**Kick-off: wooden pull-along toy train**

Small gift sellers want a wooden toy train that they can personalise by burning in a child's name. We will supply the plain train: an engine and two carriages whose loads come off and stack again. Its users are 18 to 36 months old. They tow it, push it, couple it, chew it and drop it.

It is a middle-priced gift, so cost matters, but never ahead of safety. Plan for 20,000 trains a year. Processes and suppliers are open.

**Targets**
- Coupled in a straight line, without its cord, it fits 300 x 65 x 85 mm (length, width, height) and weighs at most 350 g.
- Anything fixed that a child can grip bears a 90 N pull. Each vehicle bears a 110 N press from above.
- Nothing removable fits wholly into the small-parts cylinder, 31.7 mm across and 57.1 mm deep.
- A standing toddler can tow it, with the hand 350 to 400 mm above the floor. As we understand EN 71-1, a cord that can tangle may be 300 mm long at this age, and a plain one 800 mm. It must be at least 1.5 mm thick. The test house will confirm this.
- A child couples and uncouples the vehicles by hand. Each coupling swings at least 25 degrees to either side.
- It clears a 5 mm rug edge and rolls on a level hard floor with a pull under 1 N.
- The loads never jam, also after a damp season indoors.
- Each carriage offers a flat, pale wooden face of at least 45 x 30 mm on both sides for the lettering.
- Coatings are safe to suck (EN 71-3).

# The design

**What a toddler does to it**

Towing takes little force, so the safety tests set the loads: 90 N on whatever can be gripped and 110 N down on a roof. Any small piece that comes off is a choking hazard. The wheels matter most, because a wheel that suits this size of train fits the small-parts cylinder.

**Wheel size sets the scale**

I choose 30 mm wheels, 12 mm wide, and a chassis 30 mm wide and 16 mm high, centred on the axles. Its underside is 15 - 8 = 7 mm above the floor.

A 35 mm wheel would not fit the cylinder, but its axle still would. The wheels of neighbouring vehicles would also meet at about 27 degrees of swing, and below 25 once play is counted. Scaling up the whole train by a tenth takes it from 275 g to 275 x 1.1³ = 366 g, over the limit.

The engine's chassis is 78 mm long and the carriages' are 63 mm, without their tongues.

**Couplings without a loose piece**

Magnets add a swallowing hazard. A separate link across the 26 mm between chassis would itself fit the cylinder. So each vehicle ahead has a low tongue with an upright peg, and the next has a high tongue with an eye.

Both tongues are 7.5 mm thick, which leaves 1 mm between them and keeps the decks level. The 10 mm eye is 2.1 mm loose on the 7.9 mm peg. Lifting a vehicle's front by 14.5 mm frees it. The tongues end in a 15 mm radius, so they turn clear of the opposite shoulder, and the swing ends when the inner wheels meet.

The peg goes in from below, up to a sunk 11.9 mm head, so an upward pull bears on wood. Its 8.1 mm seat is pressed and glued into an 8 mm hole.

**Axles that do not rely on wood**

A wooden axle glued to both wheels would make them turn together and scrub in curves. Separate pins pressed into the chassis would grip only as well as the wood's moisture allows. They would also wedge the 1.4 mm of wood between each carriage's axle holes and its dowel sockets.

I use a steel rivet in two halves. A pin's knurled 3 mm spigot is pressed into a sleeve's 2.9 mm bore until it bottoms. That sets 50.6 mm between heads and 0.7 mm of end play a wheel. I estimate that the joint holds about 490 N, still to be tested.

The 4 mm shank floats in a 4.2 mm chassis hole, and the wheels turn on it with 0.5 mm of clearance. Plain bearings are enough: 2.7 N of weight x 0.3 friction x 2/15 = 0.11 N to roll.

**Stacks that lift off easily**

One dowel would let a block turn into the wheels, which rise 7 mm above the deck. Two dowels, 24 mm apart, prevent that. The 11.3 mm holes are 1.4 mm looser than the dowels, far more than beech of this thickness swells.

The pine blocks are 52 x 26 x 35 mm, left bare because burning through varnish gives off fumes, with plain sides for lettering. The roofs are 60 x 32 x 8 mm, and the dowels stand 3 mm above them.

The pull test bends the dowels hardest. In 7.9 mm rod, 90 N at the tip would give 90 x 46 / 48.4 mm³ = 86 MPa, against about 110 MPa for clear beech. Even picked for straight grain, that is too little reserve, as a broken end could choke a child. So I use 9.9 mm rod: 90 x 46 / 95.3 mm³ = 43 MPa. Set 26 mm apart, its 10 mm sockets would leave only 0.4 mm of wood to the axle holes; at 24 mm they leave 1.4 mm.

**An engine that cannot be picked apart**

The pine boiler, 21 mm across, has a flat underneath for glue and two screws. The chimney's stem runs through the boiler and 2 mm into the chassis. Pulled sideways, it presses on the wood at about 3.8 MPa; a stem only 8 mm deep would press at about 16 MPa, and pine bears 4 to 5. A 4.9 mm dome, 8 mm deep, would press at about 17 MPa, and loose it could choke a child. So the dome is 7.9 mm thick and goes as deep as the chimney's stem: 90 x (4 x 21 + 6 x 4.5) / (7.9 x 21²) = 2.9 MPa. The boiler's screws stand 8 mm ahead of it and behind it, with 2.5 mm of wood between.

The beech cab is glued and screwed from below. Its top is end grain, which glues poorly, so two hidden dowels help to hold the roof.

**A long cord with a plain end**

The cord leaves the engine 16 mm above the floor. A 300 mm cord cannot reach a hand at 350 mm. I take 650 mm of 2.2 mm braided polyester, its free end hot cut, with no knot, bead or loop. With 50 mm in the fist it tows at 34 to 40 degrees.

Its stopper knot sits in a pocket under the engine, behind 3 mm of beech. At 90 N that wall shears at 90 / (π x 5.5 x 3) = 1.7 MPa.

**Making 20,000 a year**

- Chassis, cab and roofs are beech, crosscut from moulded strip, drilled or routed, and painted. The chassis are routed from both faces, so their steps are open, without inside corners in plan.
- Blocks are crosscut from moulded pine and drilled.
- Boiler, chimney, dome, pegs and maple wheels are turned from rod. Dowels are sawn from rod.
- Axle halves are cold headed from low-carbon steel and nickel plated; 120,000 of each a year justify the tools.
- M4 nylon washers, 3 x 30 mm wood screws and cord are bought.

Glue faces stay bare of coating.

**Order of assembly**

1. Press the peg into the engine chassis, then thread, knot and glue the cord.
2. Glue on the boiler, then the chimney and dome, then the cab. Drive the screws, then dowel and glue the cab roof.
3. Fit each axle half with its wheel and washer, and press the halves together.
4. Press the other peg into the middle carriage, glue the dowels into both carriages, fit their axles, and add blocks and roofs.
5. Lower each carriage over the peg ahead.

**Check against the brief**

- **Size:** met. About 265 mm long with the couplings drawn out, as the end wheels stand out past the chassis; 57 mm over the wheels, 74 mm high. The limits are 300, 65 and 85 mm.
- **Mass:** met, about 275 g against 350.
- **90 N pull:** to be tested. The stacking dowel's socket needs the glue: the wall alone would see about 16.5 MPa. The coupling peg's seat, 4.5 mm deep above its head, is shallower still. What the glue and the peg's head carry must be worked out before release.
- **110 N press:** to be tested. In the middle of the cab roof it puts about 48 N on each rear wheel and about 150 MPa in the axle's 3 mm neck; nearer the roof's edge, one wheel takes more, and the neck's stress for that case is still to be calculated before the axle is released.
- **Small parts:** met for the loose pieces. A block's 26 x 35 mm section is 43 mm across its corners, and a roof, 32 x 60 mm, is both wider and longer than the cylinder.
- **Cord:** 650 mm against 800, and 2.2 mm thick. It depends on the plain-cord allowance, which the test house must confirm.
- **Coupling by hand:** to be tested with children.
- **Swing:** met. 36.5 degrees at the tighter coupling, and about 30 with all play against it, where 25 are asked.
- **Rug edge:** met, 6.6 mm with the bearings' play taken up, for a 5 mm edge.
- **Rolling pull:** about 0.1 N by sum, to be tested.
- **No jamming:** to be tested after damp storage; the holes are 1.4 mm loose when dry.
- **Lettering face:** met, 51 x 34 mm flat, for 45 x 30.
- **Coatings:** to be tested.
- **Dropping and chewing:** not shown. The train needs drop tests, and its glued pieces a pull test after soaking.
- **Cost:** not costed.

Two things cost care. The peg holes are held to 8 +0.08 mm, closer than ordinary drilling, or a peg could be loose. Pins and sleeves look alike, so they are fed from separate bins.

design.py (build123d, millimetres) builds the pieces and their assembly, and ends with product, the parts list, where each made piece names the folder of its shop programs. Its other words: bodies: what moves as one, the first standing still; joins: how the copies of a body hold; joints: a tree, each at 0 in the pose drawn; lifts_off: kept on by its weight, or free to be pulled out; stops: copies that meet at the end of a range; rolls: how it runs on the floor; cables: drawn only; order: each copy with the way it comes from, and how far; show: about six seconds of the product at work; along: threaded on before the wire is fixed; carries: the load of its use; yearly: how many are made in a year; spec: the ratings, loads, sizes and flows of such a product; tolerances: datums, sizes and fits that matter, by piece.

FILE: design.py
"""Wooden pull-along train: an engine and two stacking carriages. Each vehicle's front is its own -x end."""
from math import degrees, hypot, pi

from build123d import *

# Wheels and washers
WHEEL_D, WHEEL_W, WHEEL_EDGE_R = 30, 12, 1.5
RECESS_D, RECESS_DEPTH = 7, 3.2
WHEEL_BORE, END_PLAY = 4.5, 0.7
WASHER_D, WASHER_BORE, WASHER_T = 9, 4.3, 0.8  # M4 nylon washer

# An axle is a two-piece rivet through the chassis: a pin, pressed into a sleeve until it bottoms, which sets the end play
HEAD_D, HEAD_H, HEAD_RIM, HEAD_FILLET = 6.1, 2.7, 0.5, 0.2
AXLE_D, AXLE_HOLE_D, AXLE_CHAMFER = 4, 4.2, 0.2
SLEEVE_BORE, SLEEVE_DEPTH = 2.9, 8
SPIGOT_D, SPIGOT_L, SPIGOT_TIP_D, SPIGOT_CONE_L = 3, 8.5, 2.3, 1  # the pin's end, measured over its straight knurl

# Chassis; lengths are without tongues, and a tongue and its peg or eye are measured from the shoulder
CHASSIS_W, CHASSIS_H, CHASSIS_CORNER_R = 30, 16, 1.5
ENGINE_L, ENGINE_WHEELBASE = 78, 53
CARRIAGE_L, CARRIAGE_WHEELBASE = 63, 41
TONGUE_L, TONGUE_T, HITCH_REACH, EYE_D = 24, 7.5, 13, 10
EDGE_R = 1

# Stacking dowels and coupling pegs
DOWEL_D, DOWEL_PITCH, TIP_R = 10, 24, 1.5
DOWEL_PROUD, PEG_PROUD = 3, 7
DOWEL_SOCKET = 14
PEG_D, PEG_SEAT_D, PEG_HEAD_D, PEG_HEAD_H = 8, 8.1, 12, 3  # a peg is glued and pressed in from below, up to its sunk head
GLUE_GAP = 0.1  # a glued stem is this much thinner than its named size, which is its hole's
LEAD_IN = 0.5  # chamfer where a turned piece enters its hole

# Engine; x is from the middle of its chassis
CAB_X, CAB_L, CAB_W, CAB_H, CAB_CORNER_R = 20, 30, 21, 43, 0.5
WINDOW_D, WINDOW_Z = 12, 31
CAB_ROOF_L, CAB_ROOF_W = 38, 26
BOILER_D, BOILER_NOSE_R = 21, 1.5
CHIMNEY_X, CHIMNEY_D, CHIMNEY_STEM_D, CHIMNEY_H = -27.5, 11, 7.5, 9
CHIMNEY_CROWN, CHIMNEY_RIM_R = 0.7, 0.8
DOME_X, DOME_D, DOME_H, DOME_TIP_R = -10, 8, 4.5, 3.9
BOILER_FLAT = 2
CHIMNEY_SOCKET = 2  # the chimney's stem and the dome go through the boiler and this far into the chassis
ROOF_DOWEL_D, ROOF_DOWEL_L, ROOF_DOWEL_PITCH = 5, 12, 19
CAB_SOCKET, ROOF_SOCKET = 7.5, 5.5

# Countersunk wood screws 3 x 30, up through the chassis
SCREW_D, SCREW_L, SCREW_HEAD_D, SCREW_POINT_L = 3, 30, 6, 3.6
SCREW_HOLE_D, SINK_D, SCREW_PILOT_D, SCREW_PILOT_DEPTH = 3.4, 8, 2.1, 16
BOILER_SCREW_XS = (-18, -2)

# Pull cord, with a stopper knot in the chassis; its free end is hot cut and plain, with no knot or bead to tangle
CORD_D, CORD_Z = 2.2, 9
CORD_L = 650  # free length; EN 71-1 allows a pull-along toy 800 if the end is plain
CORD_HOLE_D, CORD_SINK_D, KNOT_D = 2.8, 4.5, 5.5
CORD_LEAD, COIL_TURNS, COIL_PITCH = 40, 4, 5
POCKET_D, POCKET_DEPTH, POCKET_SETBACK = 6, 12, 6  # for the stopper knot

# Carriage blocks and roofs
BLOCK_L, BLOCK_W, BLOCK_H, BLOCK_EDGE_R = 52, 26, 35, 0.5
ROOF_L, ROOF_W, ROOF_T, ROOF_CORNER_R = 60, 32, 8, 2
STACK_HOLE_D = 11.3

ENGINE_YAW, REAR_YAW = 28, -36.5
FRONT_SWING, REAR_SWING = 39.5, 36.5

AXLE_Z = WHEEL_D / 2
BASE_Z = AXLE_Z - CHASSIS_H / 2
WHEEL_OUT = WASHER_T + END_PLAY / 2
HEAD_OUT = WASHER_T + END_PLAY + WHEEL_W - RECESS_DEPTH
SHANK_L = HEAD_OUT + (CHASSIS_W + SLEEVE_DEPTH) / 2
ENGINE_HITCH = ENGINE_L / 2 + HITCH_REACH
CARRIAGE_HITCH = CARRIAGE_L / 2 + HITCH_REACH
DOWEL_L = DOWEL_SOCKET + BLOCK_H + ROOF_T + DOWEL_PROUD
PEG_L = CHASSIS_H + PEG_PROUD
BOILER_REAR_X = CAB_X - CAB_L / 2
BOILER_L = BOILER_REAR_X + ENGINE_L / 2
BOILER_H = BOILER_D - BOILER_FLAT
CHIMNEY_STEM_L = BOILER_H + CHIMNEY_SOCKET
SCREW_XS = (*BOILER_SCREW_XS, CAB_X)
POCKET_X = POCKET_SETBACK - ENGINE_L / 2
ON_FLOOR = CORD_D / 2 - BASE_Z
COIL_R = (CORD_L - hypot(CORD_LEAD, CORD_Z - ON_FLOOR)) / (2 * pi * COIL_TURNS) + COIL_PITCH * COIL_TURNS / 2
STANDING = (Align.CENTER, Align.CENTER, Align.MIN)

# The ends of the axle's halves, from the axis outward: radius, and height above the tip
PIN_END = [(0, 0), (SPIGOT_TIP_D / 2, 0), (SPIGOT_D / 2, SPIGOT_CONE_L), (SPIGOT_D / 2, SPIGOT_L),
           (AXLE_D / 2, SPIGOT_L + SPIGOT_CONE_L)]
SLEEVE_END = [(0, SLEEVE_DEPTH), (SLEEVE_BORE / 2, SLEEVE_DEPTH), (SLEEVE_BORE / 2, 0), (AXLE_D / 2 - AXLE_CHAMFER, 0),
              (AXLE_D / 2, AXLE_CHAMFER)]


def pair(pitch):
    """Two places on the centre line, a pitch apart."""
    return [(-pitch / 2, 0), (pitch / 2, 0)]


def hubs(wheelbase):
    """The four axle places on a chassis' sides, z pointing outward."""
    return [Location((x, side * CHASSIS_W / 2, CHASSIS_H / 2), (-90 * side, 0, 0))
            for x, _ in pair(wheelbase) for side in (-1, 1)]


def chassis(length, wheelbase, eye, peg):
    """A chassis on z = 0, with a high front tongue for an eye and a low rear tongue for a peg."""
    with BuildPart() as base:
        with BuildSketch():
            RectangleRounded(length, CHASSIS_W, CHASSIS_CORNER_R)
        extrude(amount=CHASSIS_H)
        if eye:
            with BuildSketch(Location((-length / 2, 0, CHASSIS_H))):
                SlotOverall(2 * TONGUE_L, CHASSIS_W)
            extrude(amount=-TONGUE_T)
        if peg:
            with BuildSketch(Location((length / 2, 0, 0))):
                SlotOverall(2 * TONGUE_L, CHASSIS_W)
            extrude(amount=TONGUE_T)
        levels = base.edges().group_by(Axis.Z)
        fillet(levels[0] + levels[-1], EDGE_R)
        if eye:
            with Locations((-length / 2 - HITCH_REACH, 0)):
                Hole(EYE_D / 2)
        if peg:
            with Locations(Location((length / 2 + HITCH_REACH, 0, 0), (180, 0, 0))):
                CounterBoreHole(PEG_D / 2, PEG_HEAD_D / 2, PEG_HEAD_H)
        with Locations(*hubs(wheelbase)[::2]):
            Hole(AXLE_HOLE_D / 2)
    return base.part


def make_engine_chassis():
    with BuildPart() as base:
        add(chassis(ENGINE_L, ENGINE_WHEELBASE, eye=False, peg=True))
        with Locations(*[Location((x, 0, 0), (180, 0, 0)) for x in SCREW_XS]):
            CounterSinkHole(SCREW_HOLE_D / 2, SINK_D / 2, counter_sink_angle=90)
        with Locations((CHIMNEY_X, 0, CHASSIS_H)):
            Hole(CHIMNEY_STEM_D / 2, CHIMNEY_SOCKET)
        with Locations((DOME_X, 0, CHASSIS_H)):
            Hole(DOME_D / 2, CHIMNEY_SOCKET)
        with Locations(Location((POCKET_X, 0, 0), (180, 0, 0))):
            Hole(POCKET_D / 2, POCKET_DEPTH)
        with Locations(Location((-ENGINE_L / 2, 0, CORD_Z), (0, -90, 0))):
            CounterSinkHole(CORD_HOLE_D / 2, CORD_SINK_D / 2, POCKET_SETBACK, counter_sink_angle=90)
    return base.part


def carriage_chassis(peg):
    with BuildPart() as base:
        add(chassis(CARRIAGE_L, CARRIAGE_WHEELBASE, eye=True, peg=peg))
        with Locations((0, 0, CHASSIS_H)), Locations(*pair(DOWEL_PITCH)):
            Hole(DOWEL_D / 2, DOWEL_SOCKET)
    return base.part


def make_middle_chassis():
    return carriage_chassis(peg=True)


def make_rear_chassis():
    return carriage_chassis(peg=False)


def make_boiler():
    """Lies on the x axis, at its place along the chassis."""
    with BuildPart() as boiler:
        with BuildSketch(Plane.YZ.offset(BOILER_REAR_X)):
            Circle(BOILER_D / 2)
        extrude(amount=-BOILER_L)
        fillet(boiler.edges().sort_by(Axis.X)[0], BOILER_NOSE_R)
        flat_z = BOILER_D / 2 - BOILER_H
        split(bisect_by=Plane.XY.offset(flat_z))
        with Locations(*[Location((x, 0, flat_z), (180, 0, 0)) for x in BOILER_SCREW_XS]):
            Hole(SCREW_PILOT_D / 2, SCREW_PILOT_DEPTH)
        with Locations((CHIMNEY_X, 0)):
            Hole(CHIMNEY_STEM_D / 2)
        with Locations((DOME_X, 0)):
            Hole(DOME_D / 2)
    return boiler.part


def make_chimney():
    stem_r, top = (CHIMNEY_STEM_D - GLUE_GAP) / 2, CHIMNEY_STEM_L + CHIMNEY_H
    rim = (CHIMNEY_D / 2, top - CHIMNEY_CROWN)
    with BuildPart() as chimney:
        with BuildSketch(Plane.XZ) as section:
            with BuildLine():
                Polyline((0, top), (0, 0), (stem_r - LEAD_IN, 0), (stem_r, LEAD_IN), (stem_r, CHIMNEY_STEM_L), rim)
                TangentArc((0, top), rim, tangent=(1, 0))
            make_face()
            fillet(section.vertices().sort_by(Axis.X)[-1], CHIMNEY_RIM_R)
        revolve()
    return chimney.part


def rod(hole_d, length, tip_r):
    """A round-tipped rod whose foot is glued into a hole of that size."""
    with BuildPart() as stick:
        Cylinder((hole_d - GLUE_GAP) / 2, length, align=STANDING)
        fillet(stick.edges().sort_by(Axis.Z)[-1], tip_r)
        chamfer(stick.edges().sort_by(Axis.Z)[0], LEAD_IN)
    return stick.part


def make_dome():
    return rod(DOME_D, CHIMNEY_STEM_L + DOME_H, DOME_TIP_R)


def make_stacking_dowel():
    return rod(DOWEL_D, DOWEL_L, TIP_R)


def make_coupling_peg():
    r, seat_r, head_r = (PEG_D - GLUE_GAP) / 2, PEG_SEAT_D / 2, (PEG_HEAD_D - GLUE_GAP) / 2
    with BuildPart() as peg:
        with BuildSketch(Plane.XZ):
            Polygon((0, 0), (head_r, 0), (head_r, PEG_HEAD_H - LEAD_IN), (head_r - LEAD_IN, PEG_HEAD_H), (seat_r, PEG_HEAD_H),
                    (seat_r, TONGUE_T), (r, TONGUE_T + LEAD_IN), (r, PEG_L), (0, PEG_L), align=None)
        revolve()
        fillet(peg.edges().sort_by(Axis.Z)[-1], TIP_R)
    return peg.part


def make_roof_dowel():
    with BuildPart() as dowel:
        Cylinder((ROOF_DOWEL_D - GLUE_GAP) / 2, ROOF_DOWEL_L, align=STANDING)
    return dowel.part


def make_cab():
    with BuildPart() as cab:
        with BuildSketch():
            RectangleRounded(CAB_L, CAB_W, CAB_CORNER_R)
        extrude(amount=CAB_H)
        with Locations(Location((0, 0, WINDOW_Z), (90, 0, 0))):
            Hole(WINDOW_D / 2)
        with Locations((0, 0, CAB_H)), Locations(*pair(ROOF_DOWEL_PITCH)):
            Hole(ROOF_DOWEL_D / 2, CAB_SOCKET)
        with Locations(Rotation(180, 0, 0)):
            Hole(SCREW_PILOT_D / 2, SCREW_PILOT_DEPTH)
    return cab.part


def slab(length, width):
    """A roof with all its edges rounded."""
    with BuildPart() as roof:
        with BuildSketch():
            RectangleRounded(length, width, ROOF_CORNER_R)
        extrude(amount=ROOF_T)
        fillet(roof.edges().filter_by(Plane.XY), EDGE_R)
    return roof.part


def make_cab_roof():
    with BuildPart() as roof:
        add(slab(CAB_ROOF_L, CAB_ROOF_W))
        with Locations(Rotation(180, 0, 0)), Locations(*pair(ROOF_DOWEL_PITCH)):
            Hole(ROOF_DOWEL_D / 2, ROOF_SOCKET)
    return roof.part


def make_carriage_roof():
    with BuildPart() as roof:
        add(slab(ROOF_L, ROOF_W))
        with Locations(*pair(DOWEL_PITCH)):
            Hole(STACK_HOLE_D / 2)
    return roof.part


def make_block():
    with BuildPart() as block:
        Box(BLOCK_L, BLOCK_W, BLOCK_H, align=STANDING)
        fillet(block.edges(), BLOCK_EDGE_R)
        with Locations(*pair(DOWEL_PITCH)):
            Hole(STACK_HOLE_D / 2)
    return block.part


def make_wheel():
    with BuildPart() as wheel:
        Cylinder(WHEEL_D / 2, WHEEL_W, align=STANDING)
        fillet(wheel.edges().filter_by(GeomType.CIRCLE), WHEEL_EDGE_R)
        with Locations((0, 0, WHEEL_W)):
            CounterBoreHole(WHEEL_BORE / 2, RECESS_D / 2, RECESS_DEPTH)
    return wheel.part


def axle_half(end):
    """The head stands on z = 0, the shank points down."""
    with BuildPart() as half:
        with BuildSketch(Plane.XZ):
            with BuildLine():
                Polyline((0, HEAD_H), *[(r, z - SHANK_L) for r, z in end], (AXLE_D / 2, 0), (HEAD_D / 2, 0), (HEAD_D / 2, HEAD_RIM))
                TangentArc((0, HEAD_H), (HEAD_D / 2, HEAD_RIM), tangent=(1, 0))
            make_face()
        revolve()
        fillet(half.edges().filter_by(GeomType.CIRCLE).filter_by_position(Axis.Z, 0, 0), HEAD_FILLET)
    return half.part


def make_axle_pin():
    return axle_half(PIN_END)  # the knurl is drawn plain, at its crests


def make_axle_sleeve():
    return axle_half(SLEEVE_END)


def make_washer():
    with BuildPart() as washer:
        Cylinder(WASHER_D / 2, WASHER_T, align=STANDING)
        Hole(WASHER_BORE / 2)
    return washer.part


def make_screw():
    with BuildPart() as screw:
        with BuildSketch(Plane.XZ):
            Polygon((0, 0), (0, -SCREW_L), (SCREW_D / 2, SCREW_POINT_L - SCREW_L),
                    (SCREW_D / 2, (SCREW_D - SCREW_HEAD_D) / 2), (SCREW_HEAD_D / 2, 0), align=None)
        revolve()
    return screw.part


def make_cord_knot():
    with BuildPart() as knot:
        Sphere(KNOT_D / 2)
    return knot.part


# Each vehicle's place: the middle of its chassis' underside
MIDDLE = Location((0, 0, BASE_Z))
FRONT_COUPLING, REAR_COUPLING = MIDDLE * Pos(-CARRIAGE_HITCH, 0), MIDDLE * Pos(CARRIAGE_HITCH, 0)
ENGINE = FRONT_COUPLING * Rot(Z=ENGINE_YAW) * Pos(-ENGINE_HITCH, 0)
REAR = REAR_COUPLING * Rot(Z=REAR_YAW) * Pos(CARRIAGE_HITCH, 0)
VEHICLES = {"engine": (ENGINE, ENGINE_WHEELBASE), "middle": (MIDDLE, CARRIAGE_WHEELBASE), "rear": (REAR, CARRIAGE_WHEELBASE)}
AXLES = [(name, place * hub) for name, (place, wheelbase) in VEHICLES.items() for hub in hubs(wheelbase)]

# A place at each quarter turn of the coiled cord, x pointing along it
COIL_CENTRE = ENGINE * Pos(-ENGINE_L / 2 - CORD_LEAD, COIL_R, ON_FLOOR)
COIL = [COIL_CENTRE * Rot(Z=180 - 90 * k) * Pos(0, COIL_R - COIL_PITCH * k / 4) for k in range(4 * COIL_TURNS + 1)]

if __name__ == "__main__":
    wheel, pin, sleeve, washer = make_wheel(), make_axle_pin(), make_axle_sleeve(), make_washer()
    block, roof, screw = make_block(), make_carriage_roof(), make_screw()
    dowel, peg, roof_dowel = make_stacking_dowel(), make_coupling_peg(), make_roof_dowel()
    assembly = Compound(children=[
        ENGINE * make_engine_chassis(),  # Engine chassis-1
        ENGINE * Pos(0, 0, CHASSIS_H + BOILER_H - BOILER_D / 2) * make_boiler(),  # Boiler-1
        ENGINE * Pos(CHIMNEY_X, 0, CHASSIS_H - CHIMNEY_SOCKET) * make_chimney(),  # Chimney-1
        ENGINE * Pos(DOME_X, 0, CHASSIS_H - CHIMNEY_SOCKET) * make_dome(),  # Dome-1
        ENGINE * Pos(CAB_X, 0, CHASSIS_H) * make_cab(),  # Cab-1
        ENGINE * Pos(CAB_X, 0, CHASSIS_H + CAB_H) * make_cab_roof(),  # Cab roof-1
        *[ENGINE * Pos(CAB_X + x, y, CHASSIS_H + CAB_H - CAB_SOCKET) * roof_dowel for x, y in pair(ROOF_DOWEL_PITCH)],  # Roof dowel
        *[ENGINE * Pos(x, 0, (SINK_D - SCREW_HEAD_D) / 2) * Rot(X=180) * screw for x in SCREW_XS],  # Screw
        ENGINE * Pos(POCKET_X, 0, CORD_Z) * make_cord_knot(),  # Cord knot-1
        MIDDLE * make_middle_chassis(),  # Middle chassis-1
        REAR * make_rear_chassis(),  # Rear chassis-1
        *[place * peg for place in (FRONT_COUPLING, REAR_COUPLING)],  # Coupling peg
        *[place * Pos(x, y, CHASSIS_H - DOWEL_SOCKET) * dowel for place in (MIDDLE, REAR) for x, y in pair(DOWEL_PITCH)],  # Stacking dowel
        *[place * Pos(0, 0, CHASSIS_H) * block for place in (MIDDLE, REAR)],  # Block
        MIDDLE * Pos(0, 0, CHASSIS_H + BLOCK_H) * roof,  # Yellow roof-1
        REAR * Pos(0, 0, CHASSIS_H + BLOCK_H) * roof,  # Blue roof-1
        *[hub * washer for _, hub in AXLES],  # Washer
        *[hub * Pos(0, 0, WHEEL_OUT) * wheel for _, hub in AXLES],  # Wheel
        *[hub * Pos(0, 0, HEAD_OUT) * sleeve for _, hub in AXLES[::2]],  # Axle sleeve
        *[hub * Pos(0, 0, HEAD_OUT) * pin for _, hub in AXLES[1::2]],  # Axle pin
    ])


def point(place, x=0, y=0, z=0):
    """A point of a vehicle or hub, in the train's frame."""
    return list((place * Pos(x, y, z)).position)


def way(place, x=0, y=0, z=0):
    """A direction of a vehicle or hub, in the train's frame."""
    return list((place * Pos(x, y, z)).position - place.position)


def copies(name, *numbers):
    return [f"{name}-{n}" for n in numbers]


def journal(n):
    """The half of an axle on which wheel n turns."""
    return f"Axle {'sleeve' if n % 2 else 'pin'}-{(n + 1) // 2}"


def axle_parts(vehicle):
    return [copy for n, (name, _) in NUMBERED if name == vehicle for copy in (journal(n), f"Washer-{n}")]


def stacked(body, vehicle, lift, **more):
    return {"name": body, "type": "slide", "on": vehicle, "moves": body, "at": point(VEHICLES[vehicle][0], z=CHASSIS_H),
            "axis": UP, "range": [0, lift], "loose": True, **more}


def lowered(travel, *names):
    return {"put": list(names), "from": UP, "travel": travel}


def raised(travel, *names):
    return {"put": list(names), "from": DOWN, "travel": travel}


def wheel_steps(vehicle):
    """Sleeve and pin each go through a wheel and a washer into the chassis, and are pressed together between cupped punches."""
    for n, (name, hub) in NUMBERED:
        if name == vehicle:
            out = way(hub, z=1)
            yield {"group": f"axle {n}", "steps": [{"put": [f"Washer-{n}"]},
                                                   {"put": [f"Wheel-{n}"], "from": out, "travel": 5},
                                                   {"put": [journal(n)], "from": out, "travel": 35}]}
            yield {"put": [f"@axle {n}"], "from": out, "travel": 22}


def carriage_steps(vehicle, dowels, block, roof, *pegs):
    """A jig holds the dowels upright while their glue cures; the stacked carriage is lowered over the peg ahead."""
    steps = [{"put": [f"{vehicle.title()} chassis-1"]}, *[raised(25, peg) for peg in pegs], lowered(20, *dowels),
             *wheel_steps(vehicle), lowered(50, block), lowered(65, roof)]
    return {"group": vehicle, "steps": steps}, lowered(70, f"@{vehicle}")


NUMBERED = list(enumerate(AXLES, 1))
UP, DOWN, AHEAD = [0, 0, 1], [0, 0, -1], way(ENGINE, x=-1)
EYE_Z, SEAT_Z = CHASSIS_H - TONGUE_T / 2, (PEG_HEAD_H + TONGUE_T) / 2
FRONT_RANGE = [ENGINE_YAW - FRONT_SWING, ENGINE_YAW + FRONT_SWING]
REAR_RANGE = [-REAR_YAW - REAR_SWING, -REAR_YAW + REAR_SWING]
RUN, BLOCK_LIFT, ROOF_LIFT = 150, 50, 65
TRAILING = {f"wheel {n}": -degrees(RUN / AXLE_Z) for n, (name, _) in NUMBERED if name != "engine"}
TUG, LEAN = 90, 110  # newtons, the pull test and the compression test for toys

product = {
    "name": "Wooden pull-along toy train",
    "yearly": 20000,
    "pieces": {
        "Engine chassis": {"folder": "engine_chassis", "material": "beech", "finish": "#5aa5d2 paint"},
        "Middle chassis": {"folder": "middle_chassis", "material": "beech", "finish": "#349420 paint"},
        "Rear chassis": {"folder": "rear_chassis", "material": "beech", "finish": "#d92b33 paint"},
        "Boiler": {"folder": "boiler", "material": "pine", "finish": "pine"},
        "Chimney": {"folder": "chimney", "material": "beech", "finish": "#d92b33 paint"},
        "Dome": {"folder": "dome", "material": "beech", "finish": "#f8e426 paint"},
        "Cab": {"folder": "cab", "material": "beech", "finish": "#d92b33 paint"},
        "Cab roof": {"folder": "cab_roof", "material": "beech", "finish": "#349420 paint"},
        "Roof dowel": {"folder": "roof_dowel", "material": "beech", "finish": "beech"},
        "Coupling peg": {"folder": "coupling_peg", "material": "beech", "finish": "beech"},
        "Stacking dowel": {"folder": "stacking_dowel", "material": "beech", "finish": "beech"},
        "Block": {"folder": "block", "material": "pine", "finish": "pine"},
        "Yellow roof": {"folder": "carriage_roof", "material": "beech", "finish": "#f8e426 paint"},
        "Blue roof": {"folder": "carriage_roof", "material": "beech", "finish": "#5aa5d2 paint"},
        "Wheel": {"folder": "wheel", "material": "maple", "finish": "maple"},
        "Axle pin": {"folder": "axle_pin", "material": "cold-heading steel C10C", "finish": "nickel"},
        "Axle sleeve": {"folder": "axle_sleeve", "material": "cold-heading steel C10C", "finish": "nickel"},
        "Washer": {"bought": f"NYLON M{AXLE_D}"},
        "Screw": {"bought": f"WOOD {SCREW_D}x{SCREW_L}"},
        "Cord knot": {"bought": f"braided polyester pull cord {CORD_D} mm, its stopper knot", "material": "polyester", "finish": "white fabric"},
    },
    "bodies": {
        "engine": ["Engine chassis-1"],
        "middle": ["Middle chassis-1", "Coupling peg-2", *copies("Stacking dowel", 1, 2), *axle_parts("middle")],
        "rear": ["Rear chassis-1", *copies("Stacking dowel", 3, 4), *axle_parts("rear")],
        "middle block": ["Block-1"], "yellow roof": ["Yellow roof-1"],
        "rear block": ["Block-2"], "blue roof": ["Blue roof-1"],
        **{f"wheel {n}": [f"Wheel-{n}"] for n, _ in NUMBERED},
    },

    "joins": [
        *[[copy, "Engine chassis-1", "glue"] for copy in ("Boiler-1", "Chimney-1", "Dome-1", "Cab-1", "Coupling peg-1")],
        *[[copy, "Boiler-1", "glue"] for copy in ("Chimney-1", "Dome-1")],
        ["Cab roof-1", "Cab-1", "glue"],
        *[[copy, into, "glue"] for copy in copies("Roof dowel", 1, 2) for into in ("Cab-1", "Cab roof-1")],
        *[[copy, "Middle chassis-1", "glue"] for copy in ("Coupling peg-2", *copies("Stacking dowel", 1, 2))],
        *[[copy, "Rear chassis-1", "glue"] for copy in copies("Stacking dowel", 3, 4)],
        ["Coupling peg-1", "Engine chassis-1", "press"], ["Coupling peg-2", "Middle chassis-1", "press"],
        *[[journal(n + 1), journal(n), "press"] for n, _ in NUMBERED[::2]],
    ],
    "joints": [
        {"name": "front coupling", "type": "hinge", "on": "engine", "moves": "middle", "at": point(FRONT_COUPLING, z=EYE_Z),
         "axis": UP, "range": FRONT_RANGE, "lifts_off": True},
        {"name": "rear coupling", "type": "hinge", "on": "middle", "moves": "rear", "at": point(REAR_COUPLING, z=EYE_Z),
         "axis": UP, "range": REAR_RANGE, "lifts_off": True},
        *[{"name": f"wheel {n}", "type": "hinge", "on": name, "moves": f"wheel {n}", "at": point(hub, z=WHEEL_W / 2),
           "axis": way(VEHICLES[name][0], y=1)} for n, (name, hub) in NUMBERED],
        stacked("yellow roof", "middle", ROOF_LIFT),
        stacked("blue roof", "rear", ROOF_LIFT),
        stacked("middle block", "middle", BLOCK_LIFT, after={"yellow roof": ROOF_LIFT}),
        stacked("rear block", "rear", BLOCK_LIFT, after={"blue roof": ROOF_LIFT}),
    ],
    "stops": [
        {"joint": "front coupling", "at": FRONT_RANGE[0], "between": copies("Wheel", 5, 3)},
        {"joint": "front coupling", "at": FRONT_RANGE[1], "between": copies("Wheel", 6, 4)},
        {"joint": "rear coupling", "at": REAR_RANGE[0], "between": copies("Wheel", 9, 7)},
        {"joint": "rear coupling", "at": REAR_RANGE[1], "between": copies("Wheel", 10, 8)},
    ],
    "rolls": {"along": AHEAD, "wheels": [[f"wheel {n}", f"Wheel-{n}"] for n, (name, _) in NUMBERED if name == "engine"]},
    "cables": [{"d": CORD_D, "finish": "white fabric", "through": [
        *[["engine", point(ENGINE, x, 0, CORD_Z), AHEAD] for x in (POCKET_X, -ENGINE_L / 2)],
        *[["engine", point(place), way(place, x=1)] for place in COIL]]}],
    "order": [
        {"put": ["Engine chassis-1"]},
        raised(25, "Coupling peg-1"),
        raised(15, "Cord knot-1"),  # threaded, knotted, sealed with glue and drawn in
        lowered(20, "Boiler-1"),
        lowered(25, "Chimney-1", "Dome-1"),
        lowered(35, "Cab-1"),
        raised(35, *copies("Screw", 1, 2, 3)),
        lowered(35, *copies("Roof dowel", 1, 2)),
        lowered(45, "Cab roof-1"),
        *wheel_steps("engine"),
        *carriage_steps("middle", copies("Stacking dowel", 1, 2), "Block-1", "Yellow roof-1", "Coupling peg-2"),
        *carriage_steps("rear", copies("Stacking dowel", 3, 4), "Block-2", "Blue roof-1"),
    ],
    "show": [
        {"move": {"roll": RUN, **TRAILING, "front coupling": ENGINE_YAW, "rear coupling": -REAR_YAW}, "seconds": 2.5},
        {"move": {"yellow roof": ROOF_LIFT, "blue roof": ROOF_LIFT}, "seconds": 0.9},
        {"move": {"middle block": BLOCK_LIFT, "rear block": BLOCK_LIFT}, "seconds": 0.9},
        {"move": {"middle block": 0, "rear block": 0}, "seconds": 0.9},
        {"move": {"yellow roof": 0, "blue roof": 0}, "seconds": 0.9},
    ],
    "carries": [{"on": [roof], "newtons": LEAN} for roof in ("Cab roof-1", "Yellow roof-1", "Blue roof-1")],
    # Both press fits keep small parts from a child, and are gauged to be tight at every limit
    "tolerances": {
        "Axle pin": {"features": [{"at": [SPIGOT_D / 2, 0, SLEEVE_DEPTH / 2 - SHANK_L], "size": [0, 0.06]}]},
        "Axle sleeve": {"features": [{"at": [SLEEVE_BORE / 2, 0, SLEEVE_DEPTH / 2 - SHANK_L], "size": [-0.03, 0.03]}]},
        "Coupling peg": {"features": [{"at": [PEG_SEAT_D / 2, 0, SEAT_Z], "size": [0, 0.1]}]},
        **{name: {"features": [{"at": [x + PEG_D / 2, 0, SEAT_Z], "size": [0, 0.08]}]}
           for name, x in (("Engine chassis", ENGINE_HITCH), ("Middle chassis", CARRIAGE_HITCH))},
    },
    "spec": {"use": "toy", "grams": 275, "loads": [
        {"on": "Axle pin-1", "newtons": TUG, "way": way(ENGINE, y=1)},
        {"on": "Axle sleeve-1", "newtons": TUG, "way": way(ENGINE, y=-1)},
        {"on": "Coupling peg-1", "newtons": LEAN, "way": DOWN},
        {"on": "Coupling peg-1", "newtons": TUG, "way": way(ENGINE, x=1)},
        {"on": "Engine chassis-1", "newtons": TUG, "way": AHEAD, "at": point(ENGINE, POCKET_X - POCKET_D / 2, 0, CORD_Z)},
        *[{"on": copy, "newtons": TUG, "way": way(ENGINE, y=1)} for copy in ("Chimney-1", "Dome-1", "Cab roof-1", "Coupling peg-1")],
        {"on": "Stacking dowel-1", "newtons": TUG, "way": way(MIDDLE, y=1), "at": point(MIDDLE, -DOWEL_PITCH / 2, 0, CHASSIS_H + DOWEL_L - DOWEL_SOCKET)},
        *[{"on": copy, "newtons": TUG, "way": UP} for copy in ("Chimney-1", "Dome-1", "Cab roof-1", "Coupling peg-1", "Stacking dowel-1")]]},
}
